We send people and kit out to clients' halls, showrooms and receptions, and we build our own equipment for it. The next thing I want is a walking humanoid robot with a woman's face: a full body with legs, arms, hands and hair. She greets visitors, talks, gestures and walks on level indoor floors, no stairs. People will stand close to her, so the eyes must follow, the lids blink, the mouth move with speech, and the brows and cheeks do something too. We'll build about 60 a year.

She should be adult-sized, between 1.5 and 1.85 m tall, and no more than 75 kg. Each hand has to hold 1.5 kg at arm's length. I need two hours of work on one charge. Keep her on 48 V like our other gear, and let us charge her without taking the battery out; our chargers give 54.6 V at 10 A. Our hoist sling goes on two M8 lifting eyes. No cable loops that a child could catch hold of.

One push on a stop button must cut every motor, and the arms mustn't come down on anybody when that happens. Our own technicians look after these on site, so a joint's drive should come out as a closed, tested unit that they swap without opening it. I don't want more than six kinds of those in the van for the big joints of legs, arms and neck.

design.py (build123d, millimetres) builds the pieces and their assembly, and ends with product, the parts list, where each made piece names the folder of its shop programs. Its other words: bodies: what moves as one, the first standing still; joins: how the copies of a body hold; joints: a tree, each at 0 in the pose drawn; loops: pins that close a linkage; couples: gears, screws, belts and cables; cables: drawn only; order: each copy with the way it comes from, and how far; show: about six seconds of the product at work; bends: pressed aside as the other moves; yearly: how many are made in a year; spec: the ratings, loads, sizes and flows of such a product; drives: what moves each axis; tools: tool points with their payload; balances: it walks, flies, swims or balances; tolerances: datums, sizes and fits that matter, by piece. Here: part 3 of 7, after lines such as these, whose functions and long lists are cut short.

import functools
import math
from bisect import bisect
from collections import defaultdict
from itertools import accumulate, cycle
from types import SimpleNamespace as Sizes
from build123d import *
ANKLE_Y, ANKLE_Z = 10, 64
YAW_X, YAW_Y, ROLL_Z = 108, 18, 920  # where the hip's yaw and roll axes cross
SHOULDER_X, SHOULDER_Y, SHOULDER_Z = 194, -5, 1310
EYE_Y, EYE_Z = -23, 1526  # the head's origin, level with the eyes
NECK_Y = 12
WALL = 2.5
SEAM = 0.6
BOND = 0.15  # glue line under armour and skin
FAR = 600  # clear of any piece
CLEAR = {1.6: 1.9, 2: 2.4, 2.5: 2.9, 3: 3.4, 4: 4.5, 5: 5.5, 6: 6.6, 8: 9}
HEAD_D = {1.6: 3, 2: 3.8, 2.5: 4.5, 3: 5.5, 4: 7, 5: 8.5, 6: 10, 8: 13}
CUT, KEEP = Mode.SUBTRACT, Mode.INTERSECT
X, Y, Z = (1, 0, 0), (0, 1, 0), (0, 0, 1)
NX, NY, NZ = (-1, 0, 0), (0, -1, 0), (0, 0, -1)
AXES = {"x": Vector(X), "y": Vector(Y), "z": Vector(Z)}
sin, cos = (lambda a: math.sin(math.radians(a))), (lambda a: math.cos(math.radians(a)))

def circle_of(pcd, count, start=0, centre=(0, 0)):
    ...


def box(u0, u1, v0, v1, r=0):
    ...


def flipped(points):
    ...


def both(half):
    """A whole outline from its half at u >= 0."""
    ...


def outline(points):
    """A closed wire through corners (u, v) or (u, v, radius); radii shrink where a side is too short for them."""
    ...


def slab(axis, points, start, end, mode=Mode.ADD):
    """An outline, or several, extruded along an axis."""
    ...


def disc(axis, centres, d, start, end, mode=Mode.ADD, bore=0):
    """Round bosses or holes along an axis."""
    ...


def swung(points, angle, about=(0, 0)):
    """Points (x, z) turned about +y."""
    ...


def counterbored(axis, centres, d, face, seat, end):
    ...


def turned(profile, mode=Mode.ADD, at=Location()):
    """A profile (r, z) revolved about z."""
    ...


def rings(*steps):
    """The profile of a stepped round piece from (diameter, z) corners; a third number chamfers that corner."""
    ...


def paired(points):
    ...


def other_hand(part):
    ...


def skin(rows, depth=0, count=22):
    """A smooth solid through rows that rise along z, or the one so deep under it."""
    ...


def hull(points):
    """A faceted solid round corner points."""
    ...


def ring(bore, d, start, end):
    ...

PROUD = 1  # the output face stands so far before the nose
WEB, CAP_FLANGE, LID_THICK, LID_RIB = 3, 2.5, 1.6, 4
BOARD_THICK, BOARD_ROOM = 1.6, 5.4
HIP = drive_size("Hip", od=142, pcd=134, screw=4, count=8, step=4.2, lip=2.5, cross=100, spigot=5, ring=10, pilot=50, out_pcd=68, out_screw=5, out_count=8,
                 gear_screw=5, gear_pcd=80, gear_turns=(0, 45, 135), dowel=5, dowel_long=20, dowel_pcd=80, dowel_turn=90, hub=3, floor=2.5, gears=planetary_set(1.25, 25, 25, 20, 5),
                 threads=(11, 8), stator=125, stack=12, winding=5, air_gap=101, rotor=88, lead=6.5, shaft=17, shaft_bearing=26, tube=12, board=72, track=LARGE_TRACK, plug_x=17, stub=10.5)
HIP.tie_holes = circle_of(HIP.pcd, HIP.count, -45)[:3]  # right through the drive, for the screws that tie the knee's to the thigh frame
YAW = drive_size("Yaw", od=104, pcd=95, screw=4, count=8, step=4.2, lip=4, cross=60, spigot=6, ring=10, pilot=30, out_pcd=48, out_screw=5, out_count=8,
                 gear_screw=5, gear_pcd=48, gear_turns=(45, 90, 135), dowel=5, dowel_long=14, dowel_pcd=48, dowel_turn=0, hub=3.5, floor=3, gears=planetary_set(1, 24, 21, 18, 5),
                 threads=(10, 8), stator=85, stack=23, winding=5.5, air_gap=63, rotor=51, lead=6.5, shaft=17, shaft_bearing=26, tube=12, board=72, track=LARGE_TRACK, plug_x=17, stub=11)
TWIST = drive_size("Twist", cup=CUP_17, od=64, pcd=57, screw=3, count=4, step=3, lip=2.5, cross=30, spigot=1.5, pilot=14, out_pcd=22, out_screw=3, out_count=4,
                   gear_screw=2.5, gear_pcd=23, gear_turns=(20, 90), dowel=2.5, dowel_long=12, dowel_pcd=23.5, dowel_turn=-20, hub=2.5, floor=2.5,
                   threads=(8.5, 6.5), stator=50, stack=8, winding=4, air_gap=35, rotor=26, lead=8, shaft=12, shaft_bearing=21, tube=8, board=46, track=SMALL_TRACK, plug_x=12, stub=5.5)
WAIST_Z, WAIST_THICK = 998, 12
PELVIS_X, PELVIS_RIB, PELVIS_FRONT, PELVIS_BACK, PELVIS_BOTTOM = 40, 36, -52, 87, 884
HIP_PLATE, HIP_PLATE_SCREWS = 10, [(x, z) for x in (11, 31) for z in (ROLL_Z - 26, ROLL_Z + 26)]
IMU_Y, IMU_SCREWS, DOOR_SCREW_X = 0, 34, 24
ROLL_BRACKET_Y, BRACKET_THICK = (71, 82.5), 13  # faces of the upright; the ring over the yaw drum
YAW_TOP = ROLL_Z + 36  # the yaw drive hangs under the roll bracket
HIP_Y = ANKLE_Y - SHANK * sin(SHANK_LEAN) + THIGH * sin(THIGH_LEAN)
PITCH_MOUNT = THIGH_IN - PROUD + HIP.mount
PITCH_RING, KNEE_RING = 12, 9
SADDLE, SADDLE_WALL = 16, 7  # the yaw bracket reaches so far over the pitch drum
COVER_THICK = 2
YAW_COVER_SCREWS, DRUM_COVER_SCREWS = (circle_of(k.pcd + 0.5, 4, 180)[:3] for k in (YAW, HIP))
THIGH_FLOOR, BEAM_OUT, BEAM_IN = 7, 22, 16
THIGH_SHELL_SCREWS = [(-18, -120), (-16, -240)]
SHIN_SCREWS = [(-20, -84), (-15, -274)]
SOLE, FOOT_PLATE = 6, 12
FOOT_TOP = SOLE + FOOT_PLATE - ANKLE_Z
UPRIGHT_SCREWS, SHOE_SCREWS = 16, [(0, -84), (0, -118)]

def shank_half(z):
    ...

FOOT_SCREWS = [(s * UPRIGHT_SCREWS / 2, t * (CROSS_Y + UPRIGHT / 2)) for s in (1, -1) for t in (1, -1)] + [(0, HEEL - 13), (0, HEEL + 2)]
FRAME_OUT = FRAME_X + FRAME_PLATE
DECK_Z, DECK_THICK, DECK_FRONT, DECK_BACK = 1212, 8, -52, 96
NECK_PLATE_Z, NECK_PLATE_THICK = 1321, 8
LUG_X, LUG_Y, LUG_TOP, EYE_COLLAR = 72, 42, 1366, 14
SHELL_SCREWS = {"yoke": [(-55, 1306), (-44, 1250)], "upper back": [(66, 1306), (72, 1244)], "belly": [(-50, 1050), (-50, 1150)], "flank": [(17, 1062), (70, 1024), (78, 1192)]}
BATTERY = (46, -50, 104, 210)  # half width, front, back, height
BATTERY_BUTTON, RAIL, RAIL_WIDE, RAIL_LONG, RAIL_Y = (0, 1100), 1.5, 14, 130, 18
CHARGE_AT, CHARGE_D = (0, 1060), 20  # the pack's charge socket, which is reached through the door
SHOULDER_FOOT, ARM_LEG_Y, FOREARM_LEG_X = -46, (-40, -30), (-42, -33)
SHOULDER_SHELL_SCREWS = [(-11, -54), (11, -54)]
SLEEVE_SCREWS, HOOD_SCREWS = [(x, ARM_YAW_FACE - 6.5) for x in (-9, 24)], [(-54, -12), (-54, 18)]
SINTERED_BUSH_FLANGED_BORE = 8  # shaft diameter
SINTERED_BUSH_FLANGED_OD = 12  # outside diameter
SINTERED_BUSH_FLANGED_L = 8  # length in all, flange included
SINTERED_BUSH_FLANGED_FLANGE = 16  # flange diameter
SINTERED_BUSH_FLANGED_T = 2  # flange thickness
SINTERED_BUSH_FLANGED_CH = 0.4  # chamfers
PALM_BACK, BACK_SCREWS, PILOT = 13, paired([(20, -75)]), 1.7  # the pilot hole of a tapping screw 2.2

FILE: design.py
def make_sintered_bush_flanged_bush():
    with BuildPart() as bush:
        with Locations((0, 0, SINTERED_BUSH_FLANGED_T - SINTERED_BUSH_FLANGED_L)):
            Cylinder(SINTERED_BUSH_FLANGED_OD / 2, SINTERED_BUSH_FLANGED_L, align=(Align.CENTER, Align.CENTER, Align.MIN))
        Cylinder(SINTERED_BUSH_FLANGED_FLANGE / 2, SINTERED_BUSH_FLANGED_T, align=(Align.CENTER, Align.CENTER, Align.MIN))
        Cylinder(SINTERED_BUSH_FLANGED_BORE / 2, 3 * SINTERED_BUSH_FLANGED_L, mode=Mode.SUBTRACT)
        rims = bush.edges().filter_by(GeomType.CIRCLE).group_by(Axis.Z)
        chamfer(rims[0] + rims[-1], SINTERED_BUSH_FLANGED_CH)
    return bush.part


# ================================================================ neck and head mechanism
NECK_FACE = NECK_PLATE_Z + NECK_PLATE_THICK - TWIST.mount + PROUD
BUS_SERVO = Sizes(half=14.25, deep=17, below=35.25, above=11.25, horn=20.5, horn_pcd=16, sides=[(s * 6, z) for s in (1, -1) for z in (-28, -12)])
NECK_ROLL_Z, NECK_PITCH_Z = 1429, 1486
NECK_CHEEK = (BUS_SERVO.deep + 3, BUS_SERVO.deep + 7)
HORN_HOLES = circle_of(BUS_SERVO.horn_pcd, 4, 45)
# The head's own coordinates from here on.
PIVOT = (NECK_Y - EYE_Y, NECK_PITCH_Z - EYE_Z)
EYE_X, EYE_DEEP, EYE_D, IRIS_D = 32, -68, 25, 13
FLOOR = (-22, -18)
MICRO, JAW_SERVO = Sizes(name="Face", long=23.5, half=4, high=17, nose=5, ears=28), Sizes(name="Jaw", long=35.5, half=7.5, high=32.5, nose=8, ears=42)
EAR_TOP, EAR, HORN_Z, HORN = -4, 1.2, (2.5, 5), 12  # along a face servo's axis, from the top of its case
EYE_SERVO_Y, SERVO_SEAT = -26, 5.5
EYE_LINK = EYE_SERVO_Y - EYE_DEEP
PITCH_LEVER_X, LID_LEVER_X = (6.3, 8.8), (13.5, 16)
EYE_SERVO_TOP = -16
JAW_AT, JAW_X, JAW_HORN = (-12, -38), 44, 18
JAW_HORN_HOLES = circle_of(12, 4, 45)
DECK = (24, 27)
SKIN_SERVOS = [(x, -16) for x in (-45, -27, -9, 9, 27, 45)]
DECK_POSTS = [(s * 44, y) for s in (1, -1) for y in (14, 44)]
FACE_BOARD, FACE_BOARD_Y, FACE_BOARD_HOLES = (66, 36), 36, [(-29, -14), (29, -14), (-29, 14), (29, 14)]
SKULL_LUG, SKULL_SCREWS = 54, {"front": [(-8, -14)], "back": [(28, -14)]}


def make_neck_servo():
    """A bus servo whose axis is y."""
    k = BUS_SERVO
    with BuildPart() as case:
        slab("y", box(-k.half, k.half, -k.below, k.above, 3), -k.deep, k.deep)
        disc("y", (0, 0), 8.06, -k.deep, k.deep, CUT)
        for s in (1, -1):
            disc("x", k.sides, 2.5, s * k.half, s * (k.half - 5), CUT)
    return case.part


def make_neck_servo_horn():
    k = BUS_SERVO
    with BuildPart() as horn:
        disc("y", (0, 0), 8, -k.deep - 1, k.deep + 1)
        for s in (1, -1):
            disc("y", (0, 0), k.horn, s * (k.deep + 0.05), s * NECK_CHEEK[0])
            disc("y", HORN_HOLES, 2, s * k.deep, s * NECK_CHEEK[0], CUT)
    return horn.part


def servo_walls(axis, z, floor):
    """Two walls that take a neck servo whose axis lies at z."""
    k = BUS_SERVO
    for s in (1, -1):
        slab(axis, box(-12, 12, floor, z - 7, 1), s * k.half, s * (k.half + 3))
    disc(axis, [(u, z + v) for u, v in k.sides], CLEAR[2.5], -k.half - 3, k.half + 3, CUT)


def make_neck_post():
    floor = NECK_ROLL_Z - BUS_SERVO.below
    with BuildPart() as post:
        add(skin(NECK_ROWS, WALL - 0.3, 8).moved(Pos(0, -NECK_Y)))
        slab("z", box(-FAR, FAR, -FAR, FAR), NECK_FACE, floor, KEEP)
        servo_walls("x", NECK_ROLL_Z, floor - 2)
        disc("z", (0, 0), TWIST.pilot + 0.2, NECK_FACE, floor, CUT)
        slab("z", box(-3.5, 3.5, 0, 36, 3.5), NECK_FACE + 2, floor, CUT)
        counterbored("z", TWIST.out_holes, TWIST.out_screw, floor, NECK_FACE + 6, NECK_FACE)
    return post.part


def make_neck_yoke():
    floor = NECK_PITCH_Z - BUS_SERVO.below
    with BuildPart() as yoke:
        slab("z", box(-14, 14, -NECK_CHEEK[1], NECK_CHEEK[1]), floor - 6, floor)
        for s in (1, -1):
            slab("y", [(-12, NECK_ROLL_Z - 12, 12), (12, NECK_ROLL_Z - 12, 12), (14, floor - 6), (-14, floor - 6)], s * NECK_CHEEK[0], s * NECK_CHEEK[1])
        disc("y", [(x, NECK_ROLL_Z + z) for x, z in HORN_HOLES], CLEAR[2], -FAR, FAR, CUT)
        servo_walls("y", NECK_PITCH_Z, floor - 2)
    return yoke.part


def ear_holes(k):
    middle = k.long / 2 - k.nose
    return [(middle - k.ears / 2, 0), (middle + k.ears / 2, 0)]


def make_servo(k):
    """The output's axis is z, the top of the case lies on z = 0 and its long end points to +x."""
    (a, _), (b, _) = ear_holes(k)
    with BuildPart() as case:
        slab("z", box(-k.nose, k.long - k.nose, -k.half, k.half, 1), -k.high, 0)
        slab("z", box(a - 2.2, b + 2.2, -k.half, k.half, 1.5), EAR_TOP - EAR, EAR_TOP)
        disc("z", ear_holes(k), 2.3, EAR_TOP - EAR, EAR_TOP, CUT)
        disc("z", (0, 0), 4.05, -6, 0, CUT)
    return case.part


def make_servo_spline():
    return ring(0, 4, -6, 8)


def make_jaw_servo_horn():
    """A disc that is splined and screwed to the servo's shaft."""
    with BuildPart() as horn:
        disc("z", (0, 0), 4, -6, 2)
        disc("z", (0, 0), JAW_HORN, 2, HORN_Z[1])
        disc("z", JAW_HORN_HOLES, 2, 2, HORN_Z[1], CUT)
    return horn.part


def make_face_servo_horn():
    """The arm points to +y."""
    with BuildPart() as horn:
        disc("z", (0, 0), 4, -6, HORN_Z[0])
        slab("z", [(-3.2, -3.2, 3.2), (3.2, -3.2, 3.2), (2.4, HORN + 2.4, 2.4), (-2.4, HORN + 2.4, 2.4)], *HORN_Z)
        disc("z", (0, HORN), 1.6, *HORN_Z, CUT)
    return horn.part


def servo_wall(k, top, way, y, z, reach, foot):
    """A wall across x in front of a servo's ears, with a notch that is open away from its foot; the servo looks toward way and its long end points to reach along y."""
    holes = [(y + reach * u, z) for u, _ in ear_holes(k)]
    ends, face, up = sorted(u for u, _ in holes), top + way * EAR_TOP, math.copysign(1, z - foot)
    slab("x", box(ends[0] - 3, ends[1] + 3, foot, z + up * k.half), face, face + way * SERVO_SEAT)
    slab("x", box(y - reach * (k.nose + 0.2), y + reach * (k.long - k.nose + 0.2), z - up * (k.half + 0.2), z + up * 20), face, face + way * SERVO_SEAT, CUT)
    disc("x", holes, PILOT, face, face + way * SERVO_SEAT, CUT)


EYE_SERVOS = {"eye pitch": (PITCH_LEVER_X[1] - HORN_Z[1], 1), "left lid": (LID_LEVER_X[0] + HORN_Z[1], -1), "right lid": (-LID_LEVER_X[0] - HORN_Z[1], 1)}  # top of the case, where it looks
JAW_SERVO_TOP = JAW_X - HORN_Z[1]


def make_head_carrier():
    (py, pz), (low, high) = PIVOT, FLOOR
    with BuildPart() as carrier:
        slab("z", both([(0, 60), (36, 60, 8), (SKULL_LUG, 40), (SKULL_LUG, -22), (44, -44, 5), (0, -44)]), low, high)
        for s in (1, -1):
            slab("x", [(py - 12, pz - 12, 12), (py + 12, pz - 12, 12), (py + 18, low), (py - 18, low)], s * NECK_CHEEK[0], s * NECK_CHEEK[1])
            slab("x", [box(y - 6, y + 6, low, z + 5, 2) for y, z in sum(SKULL_SCREWS.values(), [])], s * (SKULL_LUG - 8), s * SKULL_LUG)
            disc("x", sum(SKULL_SCREWS.values(), []), 4, s * (SKULL_LUG - 8), s * SKULL_LUG, CUT)
        disc("x", [(py + y, pz + z) for y, z in HORN_HOLES], CLEAR[2], -FAR, FAR, CUT)
        slab("x", [(EYE_DEEP - 3.5, -3.5, 3.5), (-45, -5, 4), (-44, low), (-38, low), (-38, 3.5, 4), (EYE_DEEP - 3.5, 3.5, 3.5)], -6, 6)
        disc("x", (EYE_DEEP, 0), 1.95, -FAR, FAR, CUT)
        for top, way in EYE_SERVOS.values():
            servo_wall(MICRO, top, way, EYE_SERVO_Y, 0, 1, low)
        servo_wall(JAW_SERVO, JAW_SERVO_TOP, 1, *JAW_AT, -1, high)
        slab("x", box(JAW_AT[0] - 5, JAW_AT[0] + 5, JAW_AT[1] - 5, high, 4), 8.5 - JAW_X, 0.5 - JAW_X)
        disc("x", JAW_AT, 2.95, -FAR, 8.5 - JAW_X, CUT)
        disc("z", DECK_POSTS, 8, high, DECK[0])
        disc("z", DECK_POSTS, 4, DECK[0] - 7, DECK[0], CUT)
        disc("z", [(0, 12), (-32, 30), (32, 30)], 10, low, high, CUT)
    return carrier.part


def make_servo_deck():
    ears, under = [(x, y + u) for x, y in SKIN_SERVOS for u, _ in ear_holes(MICRO)], DECK[1] - SERVO_SEAT
    with BuildPart() as deck:
        slab("z", both([(0, 58), (38, 58, 6), (52, 46, 6), (53, -28, 4), (0, -28)]), *DECK)
        disc("z", ears, 5.5, under, DECK[0])
        slab("z", [box(x - MICRO.half - 0.2, x + MICRO.half + 0.2, y - MICRO.nose - 0.2, y + MICRO.long - MICRO.nose + 0.2) for x, y in SKIN_SERVOS], under, DECK[1], CUT)
        disc("z", ears, PILOT, under, DECK[1], CUT)
        disc("z", DECK_POSTS, CLEAR[3], *DECK, CUT)
        disc("z", [(x, y + FACE_BOARD_Y) for x, y in FACE_BOARD_HOLES], 5.5, DECK[1], DECK[1] + 4)
        disc("z", [(x, y + FACE_BOARD_Y) for x, y in FACE_BOARD_HOLES], PILOT, DECK[0], DECK[1] + 4, CUT)
        disc("z", (0, 12), 9, *DECK, CUT)
    return deck.part


def make_face_board():
    with BuildPart() as board:
        slab("z", box(-FACE_BOARD[0] / 2, FACE_BOARD[0] / 2, -FACE_BOARD[1] / 2, FACE_BOARD[1] / 2), 0, BOARD_THICK)
        disc("z", FACE_BOARD_HOLES, 2.4, 0, BOARD_THICK, CUT)
    return board.part


def eye_lever(xs):
    """An arm that stands up from the eyes' axis."""
    slab("x", [(-3, 0), (3, 0), (2.6, HORN + 2.6, 2.6), (-2.6, HORN + 2.6, 2.6)], *xs)
    disc("x", (0, HORN), 1.6, *xs, CUT)


def make_eye_frame():
    """Carries both eyes and their servos, which lie across with their long ends inward; its origin lies on the eyes' axis."""
    top = EYE_SERVO_TOP + EAR_TOP - EAR
    with BuildPart() as frame:
        slab("z", box(-EYE_X - 10, EYE_X + 10, -4, 8, 2), top - SERVO_SEAT, top)
        for s in (1, -1):
            slab("x", [(-3.2, 3.2, 3.2), (3.2, 3.2, 3.2), (3.2, -8, 4), (8, -14), (8, top), (4.4, top), (4.4, -15), (-3.2, -8, 4)], s * PITCH_LEVER_X[0], s * PITCH_LEVER_X[1])
            slab("z", box(s * (EYE_X + MICRO.nose + 0.2), s * (EYE_X + MICRO.nose - MICRO.long - 0.2), -9, MICRO.half + 0.2), top - SERVO_SEAT, top, CUT)
            disc("z", [(s * (EYE_X - u), 0) for u, _ in ear_holes(MICRO)], PILOT, top - SERVO_SEAT, top, CUT)
        eye_lever(PITCH_LEVER_X)
        disc("x", (0, 0), 2.2, -FAR, FAR, CUT)
    return frame.part


def make_eyelid_left():
    inner = EYE_D / 2 + 0.5
    with BuildPart() as lid:
        with Locations((EYE_X, 0, 0)):
            Sphere(inner + 1)
        slab("x", [(0, 0.6), (-20 * cos(17), 20 * sin(17)), (-20, 20), (-3, 20)], 0, FAR, KEEP)
        disc("x", (0, 0), 7, PITCH_LEVER_X[1] + 0.3, EYE_X - inner + 1)
        eye_lever(LID_LEVER_X)
        with Locations((EYE_X, 0, 0)):
            Sphere(inner, mode=CUT)
        slab("x", box(-2.03, 2.03, -9, 2.03, 2.03), 0, EYE_X - inner - 1, CUT)
    return lid.part


def make_eyelid_right():
    return other_hand(make_eyelid_left())


def make_lid_bush():
    return ring(2.04, 4, 0, 6)


def make_eye_link():
    with BuildPart() as link:
        slab("z", box(-2.6, 2.6, -2.6, EYE_LINK + 2.6, 2.6), 0, 2)
        disc("z", [(0, 0), (0, EYE_LINK)], 2.7, 0, 2, CUT)
    return link.part


def make_pivot_screw():
    with BuildPart() as pivot:
        turned(rings((0, -2.4), (2, -2.4, 0.2), (2, 0), (2.5, 0), (2.5, 2.3), (4, 2.3), (4, 3.5, 0.3), (0, 3.5)))
    return pivot.part


IRIS_Y = -math.sqrt(EYE_D**2 - IRIS_D**2) / 2


def make_eyeball():
    with BuildPart() as ball:
        Sphere(EYE_D / 2)
        disc("y", (0, 0), IRIS_D, -FAR, IRIS_Y + 3, CUT)
        disc("z", (0, 0), 3.96, -FAR, EYE_SERVO_TOP + 8, CUT)
    return ball.part


def make_iris():
    with BuildPart() as iris:
        Sphere(EYE_D / 2)
        disc("y", (0, 0), IRIS_D - 0.05, -FAR, IRIS_Y + 3, KEEP)
    return iris.part


# ================================================================ the skin
# Rows: z, x0, x1, y0, y1, fullness in front, fullness behind
TORSO_ROWS = ((868, -40, 40, -80, 70, 3, 3, 0), (900, -66, 66, -98, 95, 3, 3.2, 0), (945, -86, 86, -98, 108, 2.8, 3.4, 0), (990, -101, 101, -96, 113, 2.7, 3.6, 5),
              (1040, -103, 103, -105, 115, 2.7, 3.6, 8), (1110, -108, 108, -109, 117, 2.7, 3.6, 8), (1170, -113, 113, -115, 118, 2.7, 3.4, 5), (1220, -118, 118, -126, 118, 2.5, 3.2, 0),
              (1265, -125, 125, -131, 116, 2.5, 3, -5), (1305, -131, 131, -129, 111, 2.7, 3, -5), (1335, -131, 131, -114, 104, 3, 3, -5), (1360, -122, 122, -96, 96, 3, 3, -2),
              (1376, -100, 100, -76, 87, 2.6, 2.8, 4), (1385, -66, 66, -56, 76, 2.2, 2.2, 10))
COLLAR_ROWS = ((1352, -84, 84, -108, 84, 2.4, 2.2, 0), (1372, -76, 76, -101, 80, 2.4, 2.2, 2), (1382, -70, 70, -92, 77, 2.3, 2.1, 5), (1388, -61, 61, -72, 71, 2.1, 2, 9))
THIGH_ROWS = ((-385, -31, 31, -34, 34, 3, 3.4, 0), (-350, -35, 35, -46, 44, 2.5, 3.4, 0), (-310, -39, 39, -57, 52, 2.1, 3.2, 0), (-240, -47, 49, -63, 59, 1.9, 3.2, -6),
              (-170, -53, 58, -68, 62, 1.9, 3.2, -12), (-110, -58, 65, -74, 67, 2.2, 3.4, -16), (-60, -61, 69, -78, 75, 3, 4, -10), (0, -62, 70, -80, 80, 4, 5, 0), (30, -62, 70, -80, 80, 4, 5, 0))
SHIN_ROWS = ((-340, -26, 26, -32, 60, 2.3, 4, 4), (-295, -34, 34, -42, 70, 2.3, 4, 4), (-240, -41, 41, -48, 80, 2.35, 4, 4), (-170, -43, 43, -52, 90, 2.35, 4, 4), (-110, -44, 44, -55, 90, 2.25, 4, 4),
             (-40, -45, 45, -60, 90, 2, 4, 4), (8, -45, 45, -65, 90, 1.8, 4, 4), (38, -45, 45, -55, 90, 1.8, 4, 4), (62, -45, 45, -43, 90, 1.8, 4, 4))
# The shoe's rows run forward from the ankle, with heights above the floor.
SHOE_ROWS = ((-91, -10, 10, 0, 58, 3, 3, 24), (-85, -23, 23, -5, 68, 4, 3, 22), (-66, -33, 33, -6, 78, 4, 3, 20), (-20, -34, 34, -6, 80, 4, 3.2, 20), (25, -35, 35, -6, 74, 4, 2.5, 18),
             (70, -42, 42, -5, 57, 3.6, 2.2, 17), (110, -44, 44, -4, 46, 3.4, 2.3, 17), (141, -36, 36, -3, 39, 3.2, 2.3, 16), (157, -22, 22, -1, 32, 3, 2.3, 15), (163, -8, 8, 4, 23, 2, 2, 14))

ARM_ROWS = ((-290, -40, 52, -42, 48, 3.6, 3.6, 0), (-245, -42, 53, -43, 50, 3.6, 3.6, 0), (-195, -42, 49, -42, 46, 3, 3, 0), (-140, -43, 45, -43, 45, 2.5, 2.5, 0), (-90, -43, 45, -50, 52, 2.5, 2.5, 0),
            (-40, -44, 47, -59, 59, 2.9, 3.2, 0), (0, -45, 47, -64, 62, 3, 3.6, 0), (22, -40, 41, -62, 60, 3, 3.6, 0), (37, -28, 29, -55, 56, 3, 3.6, 0), (45, -10, 11, -44, 50, 3, 3.4, 0))
FOREARM_ROWS = ((-240, -27, 31, -33, 33, 3, 3, 0), (-200, -30, 33, -36, 36, 3, 3, 0), (-150, -33, 35, -38, 38, 2.7, 2.7, 0), (-104, -36, 36, -37, 37, 2.2, 2.2, 0),
                (-80, -37, 38, -38, 38, 2.1, 2.1, 0), (-40, -40, 45, -42, 42, 2.1, 2.1, 0))
HEAD_ROWS = ((-113, -10, 10, -68, -30, 2.2, 2, -56), (-108, -22, 22, -78, -10, 2.2, 2, -50), (-98, -34, 34, -83, 15, 2.1, 2, -40), (-83, -47, 47, -85, 40, 2.1, 2, -27), (-64, -59, 59, -87, 56, 2.25, 2.2, -14),
             (-40, -67, 67, -87, 72, 2.55, 2.2, -5), (-15, -70, 70, -87, 84, 2.7, 2.2, 0), (12, -71, 71, -89, 90, 2.7, 2.2, 0), (42, -72, 72, -91, 92, 2.5, 2.2, 0), (72, -66, 66, -83, 84, 2.3, 2.2, 0),
             (97, -52, 52, -65, 67, 2.2, 2.1, 0), (114, -30, 30, -38, 40, 2, 2, 0), (120, -10, 10, -13, 14, 2, 2, 0))
WIG_ROWS = ((-150, -101, 101, -70, 114, 2.4, 2.3, 20), (-100, -96, 96, -86, 112, 2.5, 2.3, 10), (-40, -92, 92, -99, 109, 2.6, 2.3, 0), (20, -90, 90, -104, 106, 2.5, 2.2, 0),
            (67, -84, 84, -102, 99, 2.3, 2.1, 0), (108, -67, 67, -84, 83, 2.1, 2, 0), (134, -43, 43, -54, 55, 2, 2, 0), (146, -10, 10, -13, 15, 2, 2, 0))
WIG_ROOM_ROWS = ((-160, -88, 88, -70, 102, 2.4, 2.3, 14), (-100, -80, 80, -84, 98, 2.5, 2.3, 6), (-40, -74, 74, -94, 94, 2.7, 2.2, 0), (12, -73, 73, -94, 93, 2.7, 2.2, 0), *HEAD_ROWS[8:])
NECK_ROWS = ((1370, -52, 52, -42, 64, 2, 2, 12), (1395, -48, 48, -39, 60, 2, 2, 11), (1420, -46, 46, -41, 56, 2, 2, 8), (1454, -47, 47, -45, 56, 2, 2, 6))
BOSS_FLOOR = 3


def private():
    return BuildPart(mode=Mode.PRIVATE)


def boss_d(d):
    return HEAD_D[d] + 6


def screw_wells(axis, centres, d, face, way, floor=BOSS_FLOOR):
    """The holes in a shell's bosses, which stand on a face of the frame."""
    counterbored(axis, centres, d, way * FAR, face + way * floor, face)


def insert_seats(axis, centres, d, face, way):
    disc(axis, centres, d + 1, face, face + way * (d + 5), CUT)


def widened(points, by):
    """An outline moved out by so much all round."""
    corners = [Vector(*p[:2]) for p in points]
    sense = math.copysign(by, sum(a.cross(b).Z for a, b in zip(corners, corners[1:] + corners[:1])))
    normals = [(b - a).normalized().cross(AXES["z"]) for a, b in zip(corners, corners[1:] + corners[:1])]
    return [(*tuple(c + (m + n) * (sense / (1 + m.dot(n))))[:2], *p[2:]) for p, c, m, n in zip(points, corners, normals[-1:] + normals, normals)]


# ---------------------------------------------------------------- torso shells
CHEST_SPLIT_Z, BELLY_Y = 1214, -58
HIP_CUT = [(-68, 800), (FAR, 800), (FAR, 1004), (60, 1004, 10), (48, 980, 10), (-68, 980, 22)]
NECK_HOLE, ARM_HOLE, TORSO_TOP = 110, 84, 1500
SHOULDER_PAD = [(-94, 1352, 50), (-90, 1262, 50), (-30, 1232, 40), (66, 1236, 50), (72, 1368, 50), (-40, 1370, 40)]
PAD_X, SHOULDER_RING = 104, [(0, 100), (58, 100), (56, 126, 4), (49, 131.5, 2), (0, 131.5)]
SLOT, SLOT_BACK, LENS_Z, LENS_D, LENS_TURN = both([(0, 1341), (52, 1341, 10), (60, 1365, 4), (0, 1365)]), 107, 1354, 13, 23
BEZEL = both([(0, 1331), (58, 1331, 18), (71, 1369, 8), (0, 1369)])
SCANNER_SLIT = [box(x - 9.5, x + 9.5, LENS_Z - 5.5, LENS_Z + 5.5, 2) for x in (-21, 0, 21)]
PAD_LINES = [[(y, 1342), (y + 2, z, 40), (y + 26, z - 14), (y + 26.6, z - 12.7), (y + 3.5, z + 1, 38.5), (y + 1.5, 1342)] for y, z in ((-83, 1268), (-74, 1274))]
SHOULDER_PLATE = [(80, -56, 3), (98, -50, 3), (114, -12, 3), (84, -12, 3)]
SHIELD_MARK = both([(0, 1305), (18, 1305), (27, 1316), (17, 1327), (0, 1327)])
CAMERA = (43, 1277, 1299, -143, -119)  # half width, under, top, front, back
VENT = [(-16, 1110, 6), (44, 1118, 12), (52, 1180, 12), (18, 1204, 8), (-14, 1190, 10)]
VENT_SLOTS = [box(y, y + 5, z + y / 8, z + y / 8 + 12, 2) for y in range(-9, 40, 9) for z in range(1120, 1170, 16)]
GILLS = [[(y, z, 1), (y + 34, z + 34, 1), (y + 34, z + 38, 1), (y, z + 4, 1)] for y, z in ((-52 + 4 * k, 1040 - 8 * k) for k in range(7))]
BELLY_LINES = [[(-61, z, 1), (-80, z - 28, 1), (-80, z - 32, 1), (-61, z - 4, 1)] for z in (1084, 1064, 1050, 1036)]  # they carry the gills on to the front
PERFORATION_D, PERFORATION_PITCH = 3, 6  # staggered rows under the gills; each row: z, and the y between which its holes lie
BELLY_HOLES = [(1016, -65, -62), (1010, -68, -62), (1004, -71, -62), (998, -74, -62), (992, -77, -62), (986, -80, -62), (980, -77, -65), (974, -80, -68), (968, -77, -71), (962, -80, -74), (956, -77, -74)]
FLANK_HOLES = [(1022, -53, -50), (1016, -50, -47), (1010, -53, -44), (1004, -50, -41), (998, -53, -38), (992, -50, -35), (986, -53, -35)]
FLANK_LINE = [(-60, 1088), (16, 1101), (44, 1038), (54, 990), (55.2, 990), (45.2, 1038.4), (17.4, 1100.6), (80, 1078), (80, 1079.4), (17, 1102.4), (-60, 1089.4)]
DOOR = both([(0, 936), (40, 936, 20), (40, 990, 8), (52, 1004, 8), (52, 1228, 10), (0, 1228)])
DOOR_SCREWS = {PELVIS_BACK: paired([(DOOR_SCREW_X, WAIST_Z - WAIST_THICK)]), DECK_BACK: paired([(DOOR_SCREW_X, DECK_Z + DECK_THICK / 2)])}
STOP_Z, STOP_Y, STOP_HOLE = 1300, 108, 16.2
SPEAKER_Z, SPEAKER_Y, SPEAKER_D = 1056, -97, 40
SOUND_SLOTS = [box(-16, 16, z, z + 3, 1.4) for z in (1046, 1062)]


@functools.cache
def torso_wall():
    """The black under-shell with its bosses, and the openings for neck, arms and hips."""
    with private() as room:
        add(skin(TORSO_ROWS, WALL))
        for s in (1, -1):
            disc("x", SHELL_SCREWS["yoke"] + SHELL_SCREWS["upper back"] + SHELL_SCREWS["flank"], boss_d(4), s * FRAME_OUT, s * FAR, CUT)
            slab("x", [box(-FAR, BELLY_Y, z - 8, z + 8) for _, z in SHELL_SCREWS["belly"]], s * FRAME_OUT, s * (FRAME_OUT + 4), CUT)
        for face, centres in DOOR_SCREWS.items():
            disc("y", centres, boss_d(4) - 1, face, FAR, CUT)
        slab("y", [box(-30, 30, z, z + 6, 2) for z in (1030, 1130)], BATTERY[2] + 2, FAR, CUT)
        disc("y", (0, SPEAKER_Z), SPEAKER_D + 4, -FAR, SPEAKER_Y, CUT, bore=SPEAKER_D - 4)
        disc("y", (0, STOP_Z), 36, STOP_Y - 3, FAR, CUT)
        add(slot_body(WALL), mode=CUT)
    with private() as shell:
        add(skin(TORSO_ROWS, -3))
        slab("x", SHOULDER_PAD, -FAR, FAR, KEEP)
        slab("x", box(-FAR, FAR, 1200, TORSO_TOP), -PAD_X, PAD_X, CUT)
        add(skin(TORSO_ROWS))
        add(skin(COLLAR_ROWS, count=8))
        for s in (1, -1):
            turned(SHOULDER_RING, at=Plane((0, SHOULDER_Y, SHOULDER_Z), z_dir=(s, 0, 0)).location)
        add(room.part, mode=CUT)
        disc("z", (0, NECK_Y), NECK_HOLE, 1370, TORSO_TOP, CUT)
        disc("x", (SHOULDER_Y, SHOULDER_Z), ARM_HOLE, -FAR, FAR, CUT)
        for s in (1, -1):
            slab("x", HIP_CUT, s * 56, s * FAR, CUT)
            disc("x", (SHOULDER_Y, SHOULDER_Z), 130, s * SHOULDER_RING[-1][1], s * FAR, CUT)
    return shell.part


def slot_body(more):
    """The recess under the throat, through whose back the scanner looks."""
    with private() as slot:
        slab("y", widened(SLOT, more), -FAR, -40)
        disc("z", (0, NECK_Y), 2 * (SLOT_BACK - more), 1300, 1400, CUT)
    return slot.part


def lens_place(turn):
    """On the inside of that recess's back, z outward."""
    return Pos(0, NECK_Y, LENS_Z) * Rot(0, 0, turn) * Plane((0, WALL - SLOT_BACK, 0), X, NY).location


def camera_edge(more=0):
    half, under, top, _, _ = CAMERA
    return box(-half - more, half + more, under - more, top + more, 9)


def engraved(axis, lines, start, end, floor):
    """Grooves that reach down to a body."""
    with private() as grooves:
        slab(axis, lines, start, end)
        add(floor, mode=CUT)
    add(grooves.part, mode=CUT)


def perforated(rows, way):
    disc("x", [(y, z) for z, first, last in rows for y in range(first, last + 1, PERFORATION_PITCH)], PERFORATION_D, way * (FRAME_OUT + 5), way * FAR, CUT)


def make_collar_yoke():
    with private() as raised:
        add(skin(TORSO_ROWS, -2))
        with private() as reach:
            slab("y", BEZEL, -FAR, -66)
            slab("z", [SHOULDER_PLATE, flipped(SHOULDER_PLATE)], 1340, TORSO_TOP)
        add(reach.part, mode=KEEP)
        add(skin(TORSO_ROWS, 1), mode=CUT)
    with BuildPart() as yoke:
        add([torso_wall(), raised.part])
        slab("x", box(-FAR, SHOULDER_Y - SEAM / 2, CHEST_SPLIT_Z + SEAM, TORSO_TOP), -FAR, FAR, KEEP)
        add(slot_body(0), mode=CUT)
        for turn in (LENS_TURN, -LENS_TURN):
            turned(box(0, LENS_D / 2, -2, 6), CUT, lens_place(turn))
        slab("y", SCANNER_SLIT, -FAR, -70, CUT)
        slab("y", camera_edge(0.1), -FAR, -100, CUT)
        engraved("y", SHIELD_MARK, -FAR, -100, skin(TORSO_ROWS, 1))
        for s in (1, -1):
            engraved("x", PAD_LINES, s * (PAD_X + 2), s * FAR, skin(TORSO_ROWS, -2))
            screw_wells("x", SHELL_SCREWS["yoke"], 4, s * FRAME_OUT, s)
    return yoke.part


def make_upper_back():
    with BuildPart() as back:
        add(torso_wall())
        slab("x", box(SHOULDER_Y + SEAM / 2, FAR, CHEST_SPLIT_Z + SEAM, TORSO_TOP), -FAR, FAR, KEEP)
        slab("y", widened(DOOR, SEAM), 60, FAR, CUT)
        disc("z", paired([(LUG_X, LUG_Y)]), 17, LUG_TOP, TORSO_TOP, CUT)
        disc("y", (0, STOP_Z), 32, STOP_Y, FAR, CUT)
        disc("y", (0, STOP_Z), STOP_HOLE, 90, FAR, CUT)
        slab("y", [box(s * 30, s * 76, z, z + 4, 1.9) for s in (1, -1) for z in range(1260, 1296, 9)], 90, FAR, CUT)
        for s in (1, -1):
            screw_wells("x", SHELL_SCREWS["upper back"], 4, s * FRAME_OUT, s)
    return back.part


def make_belly_shell():
    with BuildPart() as belly:
        add(torso_wall())
        slab("x", box(-FAR, BELLY_Y, 800, CHEST_SPLIT_Z), -FAR, FAR, KEEP)
        for s in (1, -1):
            slab("x", [[(BELLY_Y, z - 8), (y + 6, z - 8, 6), (y + 6, z + 8, 6), (BELLY_Y, z + 8)] for y, z in SHELL_SCREWS["belly"]], s * FRAME_OUT, s * (FRAME_OUT + 4))
            engraved("x", BELLY_LINES, s * (FRAME_OUT + 10), s * FAR, skin(TORSO_ROWS, 1))
            perforated(BELLY_HOLES, s)
        disc("x", SHELL_SCREWS["belly"], CLEAR[4], -FRAME_OUT - 4, FRAME_OUT + 4, CUT)
        slab("y", SOUND_SLOTS, -FAR, SPEAKER_Y, CUT)
    return belly.part


def make_flank_panel_left():
    with BuildPart() as flank:
        add(torso_wall())
        slab("x", box(BELLY_Y + SEAM, FAR, 979, CHEST_SPLIT_Z), 52 + SEAM, FAR, KEEP)
        slab("x", box(-FAR, 0, 900, 1200), 0, FRAME_OUT + 5, CUT)
        slab("x", box(-FAR, FAR, 900, 1004.5), 0, 57, CUT)
        engraved("x", [VENT, FLANK_LINE], 80, FAR, skin(TORSO_ROWS, 1))
        slab("x", VENT_SLOTS + GILLS, 80, FAR, CUT)
        perforated(FLANK_HOLES, 1)
        screw_wells("x", SHELL_SCREWS["flank"], 4, FRAME_OUT, 1)
    return flank.part


def make_flank_panel_right():
    return other_hand(make_flank_panel_left())


def make_battery_door():
    with BuildPart() as door:
        add(torso_wall())
        slab("y", DOOR, PELVIS_BACK, FAR, KEEP)
        slab("y", box(-FAR, FAR, 800, 970), 0, PELVIS_BACK + HIP_PLATE + 7, CUT)
        for face, centres in DOOR_SCREWS.items():
            screw_wells("y", centres, 4, face, 1)
        disc("y", BATTERY_BUTTON, 18, BATTERY[2], FAR, CUT)
        disc("y", CHARGE_AT, CHARGE_D + 8, BATTERY[2], FAR, CUT)
    return door.part


def make_depth_camera():
    _, under, top, front, back = CAMERA
    with BuildPart() as camera:
        slab("y", camera_edge(), front, back)
        disc("y", [(x, (under + top) / 2) for x in (-28, -8, 14, 30)], 8, front, front + 1, CUT)
    return camera.part


def make_microphone():
    with BuildPart() as capsule:
        turned(rings((0, -5), (LENS_D - 0.1, -5), (LENS_D - 0.1, 1), (7, 1), (7, 0.4), (0, 0.4)))
    return capsule.part


def make_speaker():
    with BuildPart() as speaker:
        turned(rings((0, 3), (SPEAKER_D - 6, 0), (SPEAKER_D, 0), (SPEAKER_D, 3), (24, 7), (24, 13), (0, 13)))
    return speaker.part


def make_stop_button():
    with BuildPart() as button:
        turned(rings((0, -26), (16, -26), (16, 0), (22, 0), (22, 3), (14, 3), (14, 10), (30, 10), (30, 17, 3), (0, 17)))
    return button.part


def make_stop_button_nut():
    with BuildPart() as nut:
        slab("z", circle_of(19 / cos(30), 6), -7, -3)
        disc("z", (0, 0), 16, -7, -3, CUT)
    return nut.part


# ---------------------------------------------------------------- armour
BREAST = [(30, -136, 1304), (60, -124, 1327), (100, -107, 1327), (80, -133, 1298), (77, -152, 1266), (43, -156, 1268), (46, -140, 1218), (101, -97, 1226), (116, -84, 1290), (125, -50, 1262), (117, -60, 1224), (123, -12, 1220), (30, -60, 1218), (30, -60, 1327)]
BREASTBONE = [(46, -137, 1304), (46, -141, 1262), (46, -137, 1228), (46, -60, 1304), (46, -60, 1228)]
BREAST_EDGE = both([(0, 1302), (26, 1302), (48, 1321, 30), (72, 1327, 30), (103, 1324), (113, 1296), (116, 1262), (126, 1226), (98, 1231), (55, 1223), (38, 1250), (18, 1232), (0, 1232)])
BREAST_MARK = [[(49, 1299), (65, 1299), (65, 1292), (64, 1292), (64, 1298), (49, 1298)], box(49, 57, 1291, 1293, 0.9)]
THROAT = both([(0, 1301), (45, 1301, 10), (45, 1272), (30, 1232), (0, 1232)])
THROAT_STEPS = [[(-134, 1275), (-143, 1266), (-141, 1260), (-134, 1258)], [(-132, 1256), (-142, 1248), (-140, 1243), (-130, 1240)]]
STRIP_TURN = 45  # the strip is outlined from so far round the side, so that its edges stand nearly square to the facets
STRIP = [(-17, 1326), (-2, 1323), (-24, 1297), (-5, 1262), (4, 1232), (-12, 1231), (-24, 1262), (-39, 1281), (-41, 1297)]
WING = both([(0, 1231), (18, 1231), (38, 1249), (55, 1222), (98, 1230), (126, 1225), (126, 1219), (96, 1218), (40, 1193), (18, 1210), (0, 1210)])
WING_RIDGE = [(18, -146, 1232), (18, -145, 1209), (38, -148, 1250), (42, -153, 1214), (39, -144, 1192), (56, -141, 1224), (98, -99, 1231), (97, -96, 1216), (38, -60, 1250), (38, -60, 1192)]
RIB_INNER = [(57, 1200), (72, 1201), (85, 1191), (92, 1168), (74, 1166), (60, 1173), (53, 1183)]
RIB_OUTER = [(-93, 1194), (-76, 1196), (-55, 1205), (-20, 1203), (-22, 1192), (-48, 1187), (-62, 1167), (-80, 1167)]
INSERT = both([(0, 1187), (16, 1187), (34, 1168), (62, 1160), (67, 1112, 10), (40, 1084), (33, 1032, 5), (0, 1032)])
ABDOMEN = both([(0, 1208), (17, 1208), (39, 1190), (52, 1196), (51, 1182), (59, 1171), (74, 1164), (108, 1164), (100, 1115, 60), (80, 1062, 60), (66, 1018, 6), (0, 1018)])
ABDOMEN_BACK = [(-89, 1000), (-86, 1054, 200), (-69, 1100, 200), (BELLY_Y, 1124), (BELLY_Y, 1300), (FAR, 1300), (FAR, 1000)]  # leaves a land of 1.2 along the sides
ABDOMEN_TAB, TAB_Y = both([(0, 1208), (13, 1208), (10, 1199), (0, 1199)]), -137  # under the middle of the gold wing
ABDOMEN_LINE = [(78, 1160), (79, 1104), (54, 1076), (47, 1019), (48.2, 1019), (55.2, 1075.4), (80.2, 1103.6), (79.2, 1160)]
INSERT_LINES = [box(x, x + 2.5, low, 1190) for x, low in ((36, 1120), (46, 1108), (56, 1114))] + [[(16, 1190), (16, 1124), (26, 1108), (22, 1076), (25, 1076), (29, 1108), (19, 1125), (19, 1190)]]
INSERT_LINES += [[(24, 1122), (26, 1124), (43, 1104), (41, 1102)]]
KEEL = [(9, -108, 1184), (6, -124, 1180), (6, -121, 1134), (9, -108, 1126)]
LOUVRES = [[(-104.5, z + 11), (-114, z + 2), (-113, z), (-104.5, z)] for z in (1034, 1050, 1066)]
BAND = both([(0, 1014), (66, 1014, 4), (70, 984, 8), (0, 980)])
BAND_PANELS = [box(x - half, x + half, 985, 1010, 3) for x, half in paired([(0, 24), (34, 5), (53, 10)])]
SHIELD_LINES = [box(-FAR, FAR, z, z + 1.2) for z in (965, 969)] + [box(x - 0.6, x + 0.6, 951, 963) for x in (-14, 14)]
SHIELD_CHEEK = [(-113, 940, 1), (-99, 934, 1), (-111, 908, 1)]
SHIELD = [(50, -96, 973), (30, -108, 972), (31, -120, 950), (41, -115, 898), (52, -92, 935), (70, -72, 892), (52, -72, 866), (34, -96, 868), (50, -70, 973)]


def on_torso(edge, high):
    """A plate that follows the front of the torso."""
    add(skin(TORSO_ROWS, -high))
    slab("y", edge, -FAR, -10, KEEP)


def off_torso():
    add(skin(TORSO_ROWS, -BOND), mode=CUT)


def make_breastplate():
    with BuildPart() as plate:
        add([hull(BREAST), hull(flipped(BREAST)), hull(paired(BREASTBONE))])
        slab("y", BREAST_EDGE, -FAR, -10, KEEP)
        for hand in (list, flipped):
            engraved("y", [hand(line) for line in BREAST_MARK], -FAR, -110, hull(hand(BREAST)).moved(Pos(0, 0.8, 0)))
        slab("y", THROAT, -FAR, -135, CUT)
        slab("x", THROAT_STEPS[0], -32, 32)
        slab("x", THROAT_STEPS[1], -22, 22)
        slab("y", camera_edge(0.2), -FAR, -100, CUT)
        off_torso()
        for s in (1, -1):
            slab("x", widened(SHOULDER_PAD, SEAM), s * (PAD_X - SEAM), s * FAR, CUT)
    return plate.part


def make_gold_strip_left():
    with BuildPart() as strip:
        add(hull([(x + 1.5, y - 2.5, z) for x, y, z in BREAST]))
        with BuildSketch(Plane.XZ.rotated((0, 0, STRIP_TURN)).offset(100)) as edge:
            add(Face(outline(STRIP)))
        extrude(edge.sketch, FAR, mode=KEEP)
        add(hull([(x + BOND / 2, y - BOND, z) for x, y, z in BREAST]), mode=CUT)
    return strip.part


def make_gold_strip_right():
    return other_hand(make_gold_strip_left())


def make_gold_wing():
    with BuildPart() as wing:
        add(skin(TORSO_ROWS, -5))
        slab("y", box(-FAR, FAR, 1180, 1260), -FAR, -10, KEEP)
        add([hull(WING_RIDGE), hull(flipped(WING_RIDGE))])
        slab("x", box(-145, -60, 1205, 1235), -20, 20)
        slab("y", WING, -FAR, -10, KEEP)
        off_torso()
    return wing.part


def make_gold_rib_left():
    with BuildPart() as rib:
        on_torso(RIB_INNER, 7)
        off_torso()
    return rib.part


def make_gold_rib_right():
    return other_hand(make_gold_rib_left())


def make_gold_tip_left():
    with BuildPart() as tip:
        add(skin(TORSO_ROWS, -5))
        slab("x", RIB_OUTER, 60, FAR, KEEP)
        off_torso()
    return tip.part


def make_gold_tip_right():
    return other_hand(make_gold_tip_left())


def make_abdomen_plate():
    with BuildPart() as plate:
        on_torso(ABDOMEN, 5)
        slab("x", ABDOMEN_BACK, -FAR, FAR, CUT)
        slab("y", widened(INSERT, 0.4), -FAR, 0, CUT)
        engraved("y", [ABDOMEN_LINE, flipped(ABDOMEN_LINE)], -FAR, 0, skin(TORSO_ROWS, -3))
        slab("y", ABDOMEN_TAB, TAB_Y, TAB_Y + 14)
        slab("y", box(-7, 7, 1202.5, 1206), TAB_Y, TAB_Y + 2, CUT)
        off_torso()
    return plate.part


def make_abdomen_insert():
    with BuildPart() as insert:
        on_torso(INSERT, 3)
        engraved("y", INSERT_LINES + [flipped(line) for line in INSERT_LINES] + [box(-1, 1, 1080, 1122)], -FAR, 0, skin(TORSO_ROWS, -1.4))
        add(hull(paired(KEEL)))
        slab("x", LOUVRES, -24, 24)
        slab("y", SOUND_SLOTS, -FAR, 0, CUT)
        off_torso()
    return insert.part


def make_sensor_band():
    with BuildPart() as band:
        on_torso(BAND, 3)
        engraved("y", BAND_PANELS, -FAR, 0, skin(TORSO_ROWS, -1.4))
        off_torso()
    return band.part


def make_pelvis_shield():
    body = hull(paired(SHIELD))
    with BuildPart() as shield:
        add(body)
        engraved("y", SHIELD_LINES, -FAR, -100, body.moved(Pos(0, 1, 0)))
        for s in (1, -1):
            engraved("x", SHIELD_CHEEK, s * 30, s * FAR, body.moved(Pos(-s * 1.5, 0, 0)))
        slab("x", [(-FAR, 950), (-119, 950), (-114.6, 904), (-FAR, 904)], -14, 14, CUT)
        off_torso()
        slab("x", box(-80, FAR, 870, 1000), -50, 50, CUT)
    return shield.part


# ---------------------------------------------------------------- leg shells
THIGH_SHELL_SLANT = 40
DRUM_ROOM, DISH_RIM, DISH_X = HIP.od / 2 + 2.5, 58, 80
THIGH_TOP = [(-FAR, -110), (-50, -112), (5, -92, 40), (48, -40, 60), (DISH_RIM, 0), (DISH_RIM, FAR), (-FAR, FAR)]
KNEE_NOTCH = both([(0, -304), (13, -304, 10), (25, -336), (27, -FAR), (0, -FAR)])
KNEE_HOLLOW = box(-37.5, 37.5, -FAR, -184, 20)
NUT_ROOM = [(64, -188), (33, -214, 40), (26, -247, 8), (64, -254)]  # on the inner side, for the nut on the upper ankle crank
# Behind the knee the fold follows the rim of the hollow, and leaves it a land of 1.3 or more
KNEE_FOLD = [(-FAR, -338), (-21, -338), (-21, -378, 18), (24, -378, 22), (26, -296), (41, -260, 120), (50, -212), (FAR, -180), (FAR, -FAR), (-FAR, -FAR)]
SADDLE_ROOM_X, SADDLE_LAND = PITCH_MOUNT + SADDLE + 1.5, [(0, 0), (44, -84), (51, -82), (62, -46)]  # the room for the yaw bracket's saddle, and the cut that blunts its rim
DRUM_LANDS = [[(-FAR, 0), (-45.5, 0), (SADDLE_ROOM_X, -38), (-FAR, -38)], [(FAR, 0), (53, 0), (DISH_RIM - SEAM, -38), (FAR, -38)]]  # blunt the back's edges where the drum's room breaks out
RED_OUTSIDE = [(-FAR, 100), (80, 100), (80, -30), (42, -84, 40), (20, -270, 30), (-28, -334), (-28, -400), (-FAR, -400)]
RED_INSIDE = [(-FAR, 100), (-44, 100), (-44, -110), (-32, -338), (-32, -400), (-FAR, -400)]
SHIN_EDGE = [(-90, 60), (-39, 60), (-50, 30, 20), (-42, 6, 20), (-10, -22, 40), (32, -46, 6), (42, -118, 10), (14, -152, 20), (2, -250, 60), (-4, -320, 10), (-90, -323)]
SHIN_LINE = [(-30, -12), (-12, -29, 40), (20, -50, 6), (24, -104, 10), (5, -148), (3.9, -147.5), (22.8, -103.8, 8.8), (18.8, -50.7, 4.8), (-12.7, -30, 41.2), (-30.8, -12.9)]
SHIN_PEAK = both([(0, 56), (13, 56, 10), (19, 22, 20), (60, -10), (60, -FAR), (0, -FAR)])
SHOE_RIM, SHOE_MOUTH, SHOE_WINDOW = 50, -48, box(-18, 18, -76, -56, 4)
SOLE_EDGE = both([(0, 88), (30, 88, 30), (32, -25, 100), (41, -110, 100), (26, -158, 34), (0, -158)])


@functools.cache
def thigh_wall():
    """Both shells of a thigh, with the dish over the knee drive."""
    on_axis = Plane.YZ.location
    with private() as room:
        add(skin(THIGH_ROWS, WALL))
        for s in (1, -1):
            disc("x", THIGH_SHELL_SCREWS, boss_d(4), s * BEAM_OUT, s * FAR, CUT)
    with private() as shell:
        add(skin(THIGH_ROWS))
        slab("x", box(-FAR, FAR, 0, FAR), -FAR, FAR, CUT)
        turned([(0, DISH_RIM + 1), (DRUM_ROOM + WALL, DISH_RIM + 1), (DRUM_ROOM + WALL, DISH_X - 5, 7), (DRUM_ROOM - 12, DISH_X, 20), (0, DISH_X)], at=on_axis)
        add(room.part, mode=CUT)
        turned([(0, -FAR), (DRUM_ROOM, -FAR), (DRUM_ROOM, DISH_X - 7, 4), (DRUM_ROOM - 12, DISH_X - WALL, 20), (0, DISH_X - WALL)], CUT, on_axis)
        slab("y", THIGH_TOP, -FAR, -44, CUT)
        slab("y", KNEE_NOTCH, -FAR, 0, CUT)
        slab("x", KNEE_FOLD, -FAR, FAR, CUT)
        slab("y", KNEE_HOLLOW, 28, FAR, CUT)
    return shell.part


def red_side(more):
    with private() as side:
        slab("x", widened(RED_OUTSIDE, more), DISH_RIM, FAR)
        slab("x", widened([(min(y, 42), *rest) for y, *rest in RED_OUTSIDE], more), 0, DISH_RIM)
        slab("x", widened(RED_INSIDE, more), -FAR, 0)
    return side.part


def make_thigh_shell_left():
    """Drawn aslant, as it lies in the printer."""
    with private() as upright:
        add(thigh_wall())
        add(red_side(0), mode=KEEP)
        insert_seats("x", THIGH_SHELL_SCREWS, 4, BEAM_OUT, 1)
    with BuildPart() as shell:
        add(upright.part, rotation=(THIGH_SHELL_SLANT, 0, 0))
    return shell.part


def make_thigh_shell_right():
    return other_hand(make_thigh_shell_left())


def make_thigh_back_left():
    with BuildPart() as shell:
        add(thigh_wall())
        add(red_side(SEAM), mode=CUT)
        slab("x", widened(RED_OUTSIDE, SEAM), DISH_RIM - SEAM, FAR, CUT)
        slab("x", [(-FAR, -110), (-44, -110), (0, -60), (0, FAR), (-FAR, FAR)], -FAR, 0, CUT)
        disc("x", (0, 0), HIP.od + 50, -FAR, SADDLE_ROOM_X, CUT)
        slab("x", SADDLE_LAND, -FAR, 0, CUT)
        slab("y", DRUM_LANDS, 0, FAR, CUT)
        slab("x", NUT_ROOM, -FAR, 0, CUT)
        screw_wells("x", THIGH_SHELL_SCREWS, 4, -BEAM_OUT, -1, 5)
    return shell.part


def make_thigh_back_right():
    return other_hand(make_thigh_back_left())


def flat_cover(axis, k, screws, face, way, hood):
    """Shuts the bore in which a large drive's cap lies; hood: the middle line of the roof over its cable, which comes over the rim."""
    top = face + way * COVER_THICK
    disc(axis, (0, 0), k.nose + 1, face, top)
    disc(axis, (0, 0), k.nose - 0.6, face - way * LID_RIB, face, bore=k.nose - 4)
    for u, v in screws:
        slab(axis, swung(box(math.hypot(u, v) - 7.5, math.hypot(u, v) + 4, -4, 4, 2), -math.degrees(math.atan2(v, u))), face, top)
    (u, start, end), high = hood, face + way * 4.2
    slab(axis, box(u - 6.5, u + 6.5, start - 1.5, end, 3), face, high + way * 1.3)
    slab(axis, box(u - 5, u + 5, start, FAR, 1.5), face - way * LID_RIB, high, CUT)
    disc(axis, screws, CLEAR[3], face, top, CUT)


def make_drum_cover_left():
    """On the inner face of the pitch drum."""
    with BuildPart() as cover:
        flat_cover("x", HIP, DRUM_COVER_SCREWS, PITCH_MOUNT - PITCH_RING, -1, (YAW_Y - HIP_Y - 1, 34, HIP.od / 2 + 25))
    return cover.part


def make_drum_cover_right():
    return other_hand(make_drum_cover_left())


def make_yaw_cover():
    """On the roll bracket."""
    with BuildPart() as cover:
        flat_cover("z", YAW, YAW_COVER_SCREWS, YAW_TOP - ROLL_Z + BRACKET_THICK, 1, (0, 20, ROLL_BRACKET_Y[1] - YAW_Y - 2))
    return cover.part


def make_shin_shell_left():
    with private() as room:
        add(skin(SHIN_ROWS, WALL))
        for y, z in SHIN_SCREWS:
            for s in (1, -1):
                disc("x", (y, z), boss_d(3), s * shank_half(z), s * FAR, CUT)
    with BuildPart() as shell:
        add(skin(SHIN_ROWS))
        add(room.part, mode=CUT)
        slab("x", SHIN_EDGE, -FAR, FAR, KEEP)
        slab("y", SHIN_PEAK, -FAR, FAR, KEEP)
        engraved("x", SHIN_LINE, -FAR, FAR, skin(SHIN_ROWS, 0.8))
        for y, z in SHIN_SCREWS:
            screw_wells("x", [(y, z)], 3, -shank_half(z), -1)
    return shell.part


def make_shin_shell_right():
    return other_hand(make_shin_shell_left())


def make_shoe():
    lying, floor = Plane((0, 0, -ANKLE_Z), X, NY).location, SOLE + BOND - ANKLE_Z
    with private() as room:
        add(skin(SHOE_ROWS, WALL).moved(lying))
        disc("z", SHOE_SCREWS, boss_d(4), FOOT_TOP, 0, CUT)
    with BuildPart() as shoe:
        add(skin(SHOE_ROWS).moved(lying))
        add(room.part, mode=CUT)
        slab("x", [(-FAR, floor), (FAR, floor), (FAR, SHOE_RIM - ANKLE_Z), (SHOE_MOUTH + 16, SHOE_RIM - ANKLE_Z, 14), (SHOE_MOUTH, 10), (-FAR, 10)], -FAR, FAR, KEEP)
        slab("z", SHOE_WINDOW, -30, 10, CUT)
        insert_seats("z", SHOE_SCREWS, 4, FOOT_TOP, 1)
    return shoe.part


def make_sole():
    with BuildPart() as sole:
        slab("z", SOLE_EDGE, 0, SOLE)
        disc("z", FOOT_SCREWS[:4], 12, 0, SOLE, CUT)  # the foot comes off by these screws
    return sole.part


# ---------------------------------------------------------------- arm shells
ARM_SEAM, ARM_SPLIT = -138, 3
SHOULDER_SLOT = box(-26.6, 45, -39, FAR, 14)
SLEEVE_EDGE = [(-FAR, ARM_SEAM - SEAM), (FAR, ARM_SEAM - SEAM), (FAR, -270), (32, -283, 6), (-22, -200, 20), (-35, -173, 20), (-45, -164), (-FAR, -164)]
ELBOW_ROOM = [(-FAR, -190), (14, -190, 16), (39, -214), (39, -FAR), (-FAR, -FAR)]
HOOD_R, HOOD_END, HOOD_TOP, HOOD_SEAM = 44, -61, 34, -16
HOOD_VENTS = [box(y, y + 24, z, z + 3.5, 1.5) for y in (-17, 11) for z in (-2, -10)] + [box(-17, 35, -19, -16.5, 1.2)]
ELBOW_POINT = [(12, -222), (30, -208, 4), (45, -226, 4), (45, -268, 4), (32, -279, 3), (13, -250, 4)]  # the raised facet on the sleeve's tip
ELBOW_SEAMS = [[(x, 36), (x + 0.8, 36), (x - 15.2, 2), (x - 15.2, -36), (x - 16, -36), (x - 16, 2)] for x in (18, 26)]
FOREARM_COVER = (19, -112, -236, 45)  # half width, top, under, outer face
FOREARM_GROOVE = -104


@functools.cache
def arm_wall():
    with private() as room:
        add(skin(ARM_ROWS, WALL))
        disc("y", SHOULDER_SHELL_SCREWS, boss_d(3), -FAR, ARM_LEG_Y[0], CUT)
        disc("y", SHOULDER_SHELL_SCREWS, boss_d(3), ARM_LEG_Y[1], FAR, CUT)
        for s in (1, -1):
            disc("y", SLEEVE_SCREWS, boss_d(3), s * 22, s * FAR, CUT)
    with private() as shell:
        add(skin(ARM_ROWS))
        add(room.part, mode=CUT)
        slab("x", SHOULDER_SLOT, -FAR, FAR, CUT)
    return shell.part


def make_shoulder_front_left():
    with BuildPart() as shell:
        add(arm_wall())
        slab("x", box(-FAR, ARM_SPLIT - SEAM / 2, ARM_SEAM, FAR), -FAR, FAR, KEEP)
        disc("y", SHOULDER_SHELL_SCREWS, boss_d(3) + 1, ARM_LEG_Y[1] - 1, 10, CUT)
        insert_seats("y", SHOULDER_SHELL_SCREWS, 3, ARM_LEG_Y[0], -1)
    return shell.part


def make_shoulder_front_right():
    return other_hand(make_shoulder_front_left())


def make_shoulder_back_left():
    with BuildPart() as shell:
        add(arm_wall())
        slab("x", box(ARM_SPLIT + SEAM / 2, FAR, ARM_SEAM, FAR), -FAR, FAR, KEEP)
        disc("y", SHOULDER_SHELL_SCREWS, boss_d(3), ARM_LEG_Y[1], 10)
        screw_wells("y", SHOULDER_SHELL_SCREWS, 3, ARM_LEG_Y[1], 1, 5)
    return shell.part


def make_shoulder_back_right():
    return other_hand(make_shoulder_back_left())

def sleeve(way):
    with private() as point:
        slab("x", ELBOW_POINT, 40, FAR)
        add(skin(ARM_ROWS, -2), mode=KEEP)
        add(skin(ARM_ROWS, 1), mode=CUT)
    with BuildPart() as shell:
        add([arm_wall(), point.part])
        slab("x", SLEEVE_EDGE, -FAR, FAR, KEEP)
        slab("y", ELBOW_ROOM, -FAR, FAR, CUT)
        slab("x", box(ARM_SPLIT + way * SEAM / 2, way * FAR, -FAR, 0), -FAR, FAR, KEEP)
        screw_wells("y", SLEEVE_SCREWS, 3, way * 22, way)
    return shell.part


def make_sleeve_front_left():
    return sleeve(-1)


def make_sleeve_front_right():
    return other_hand(make_sleeve_front_left())


def make_sleeve_back_left():
    return sleeve(1)


def make_sleeve_back_right():
    return other_hand(make_sleeve_back_left())
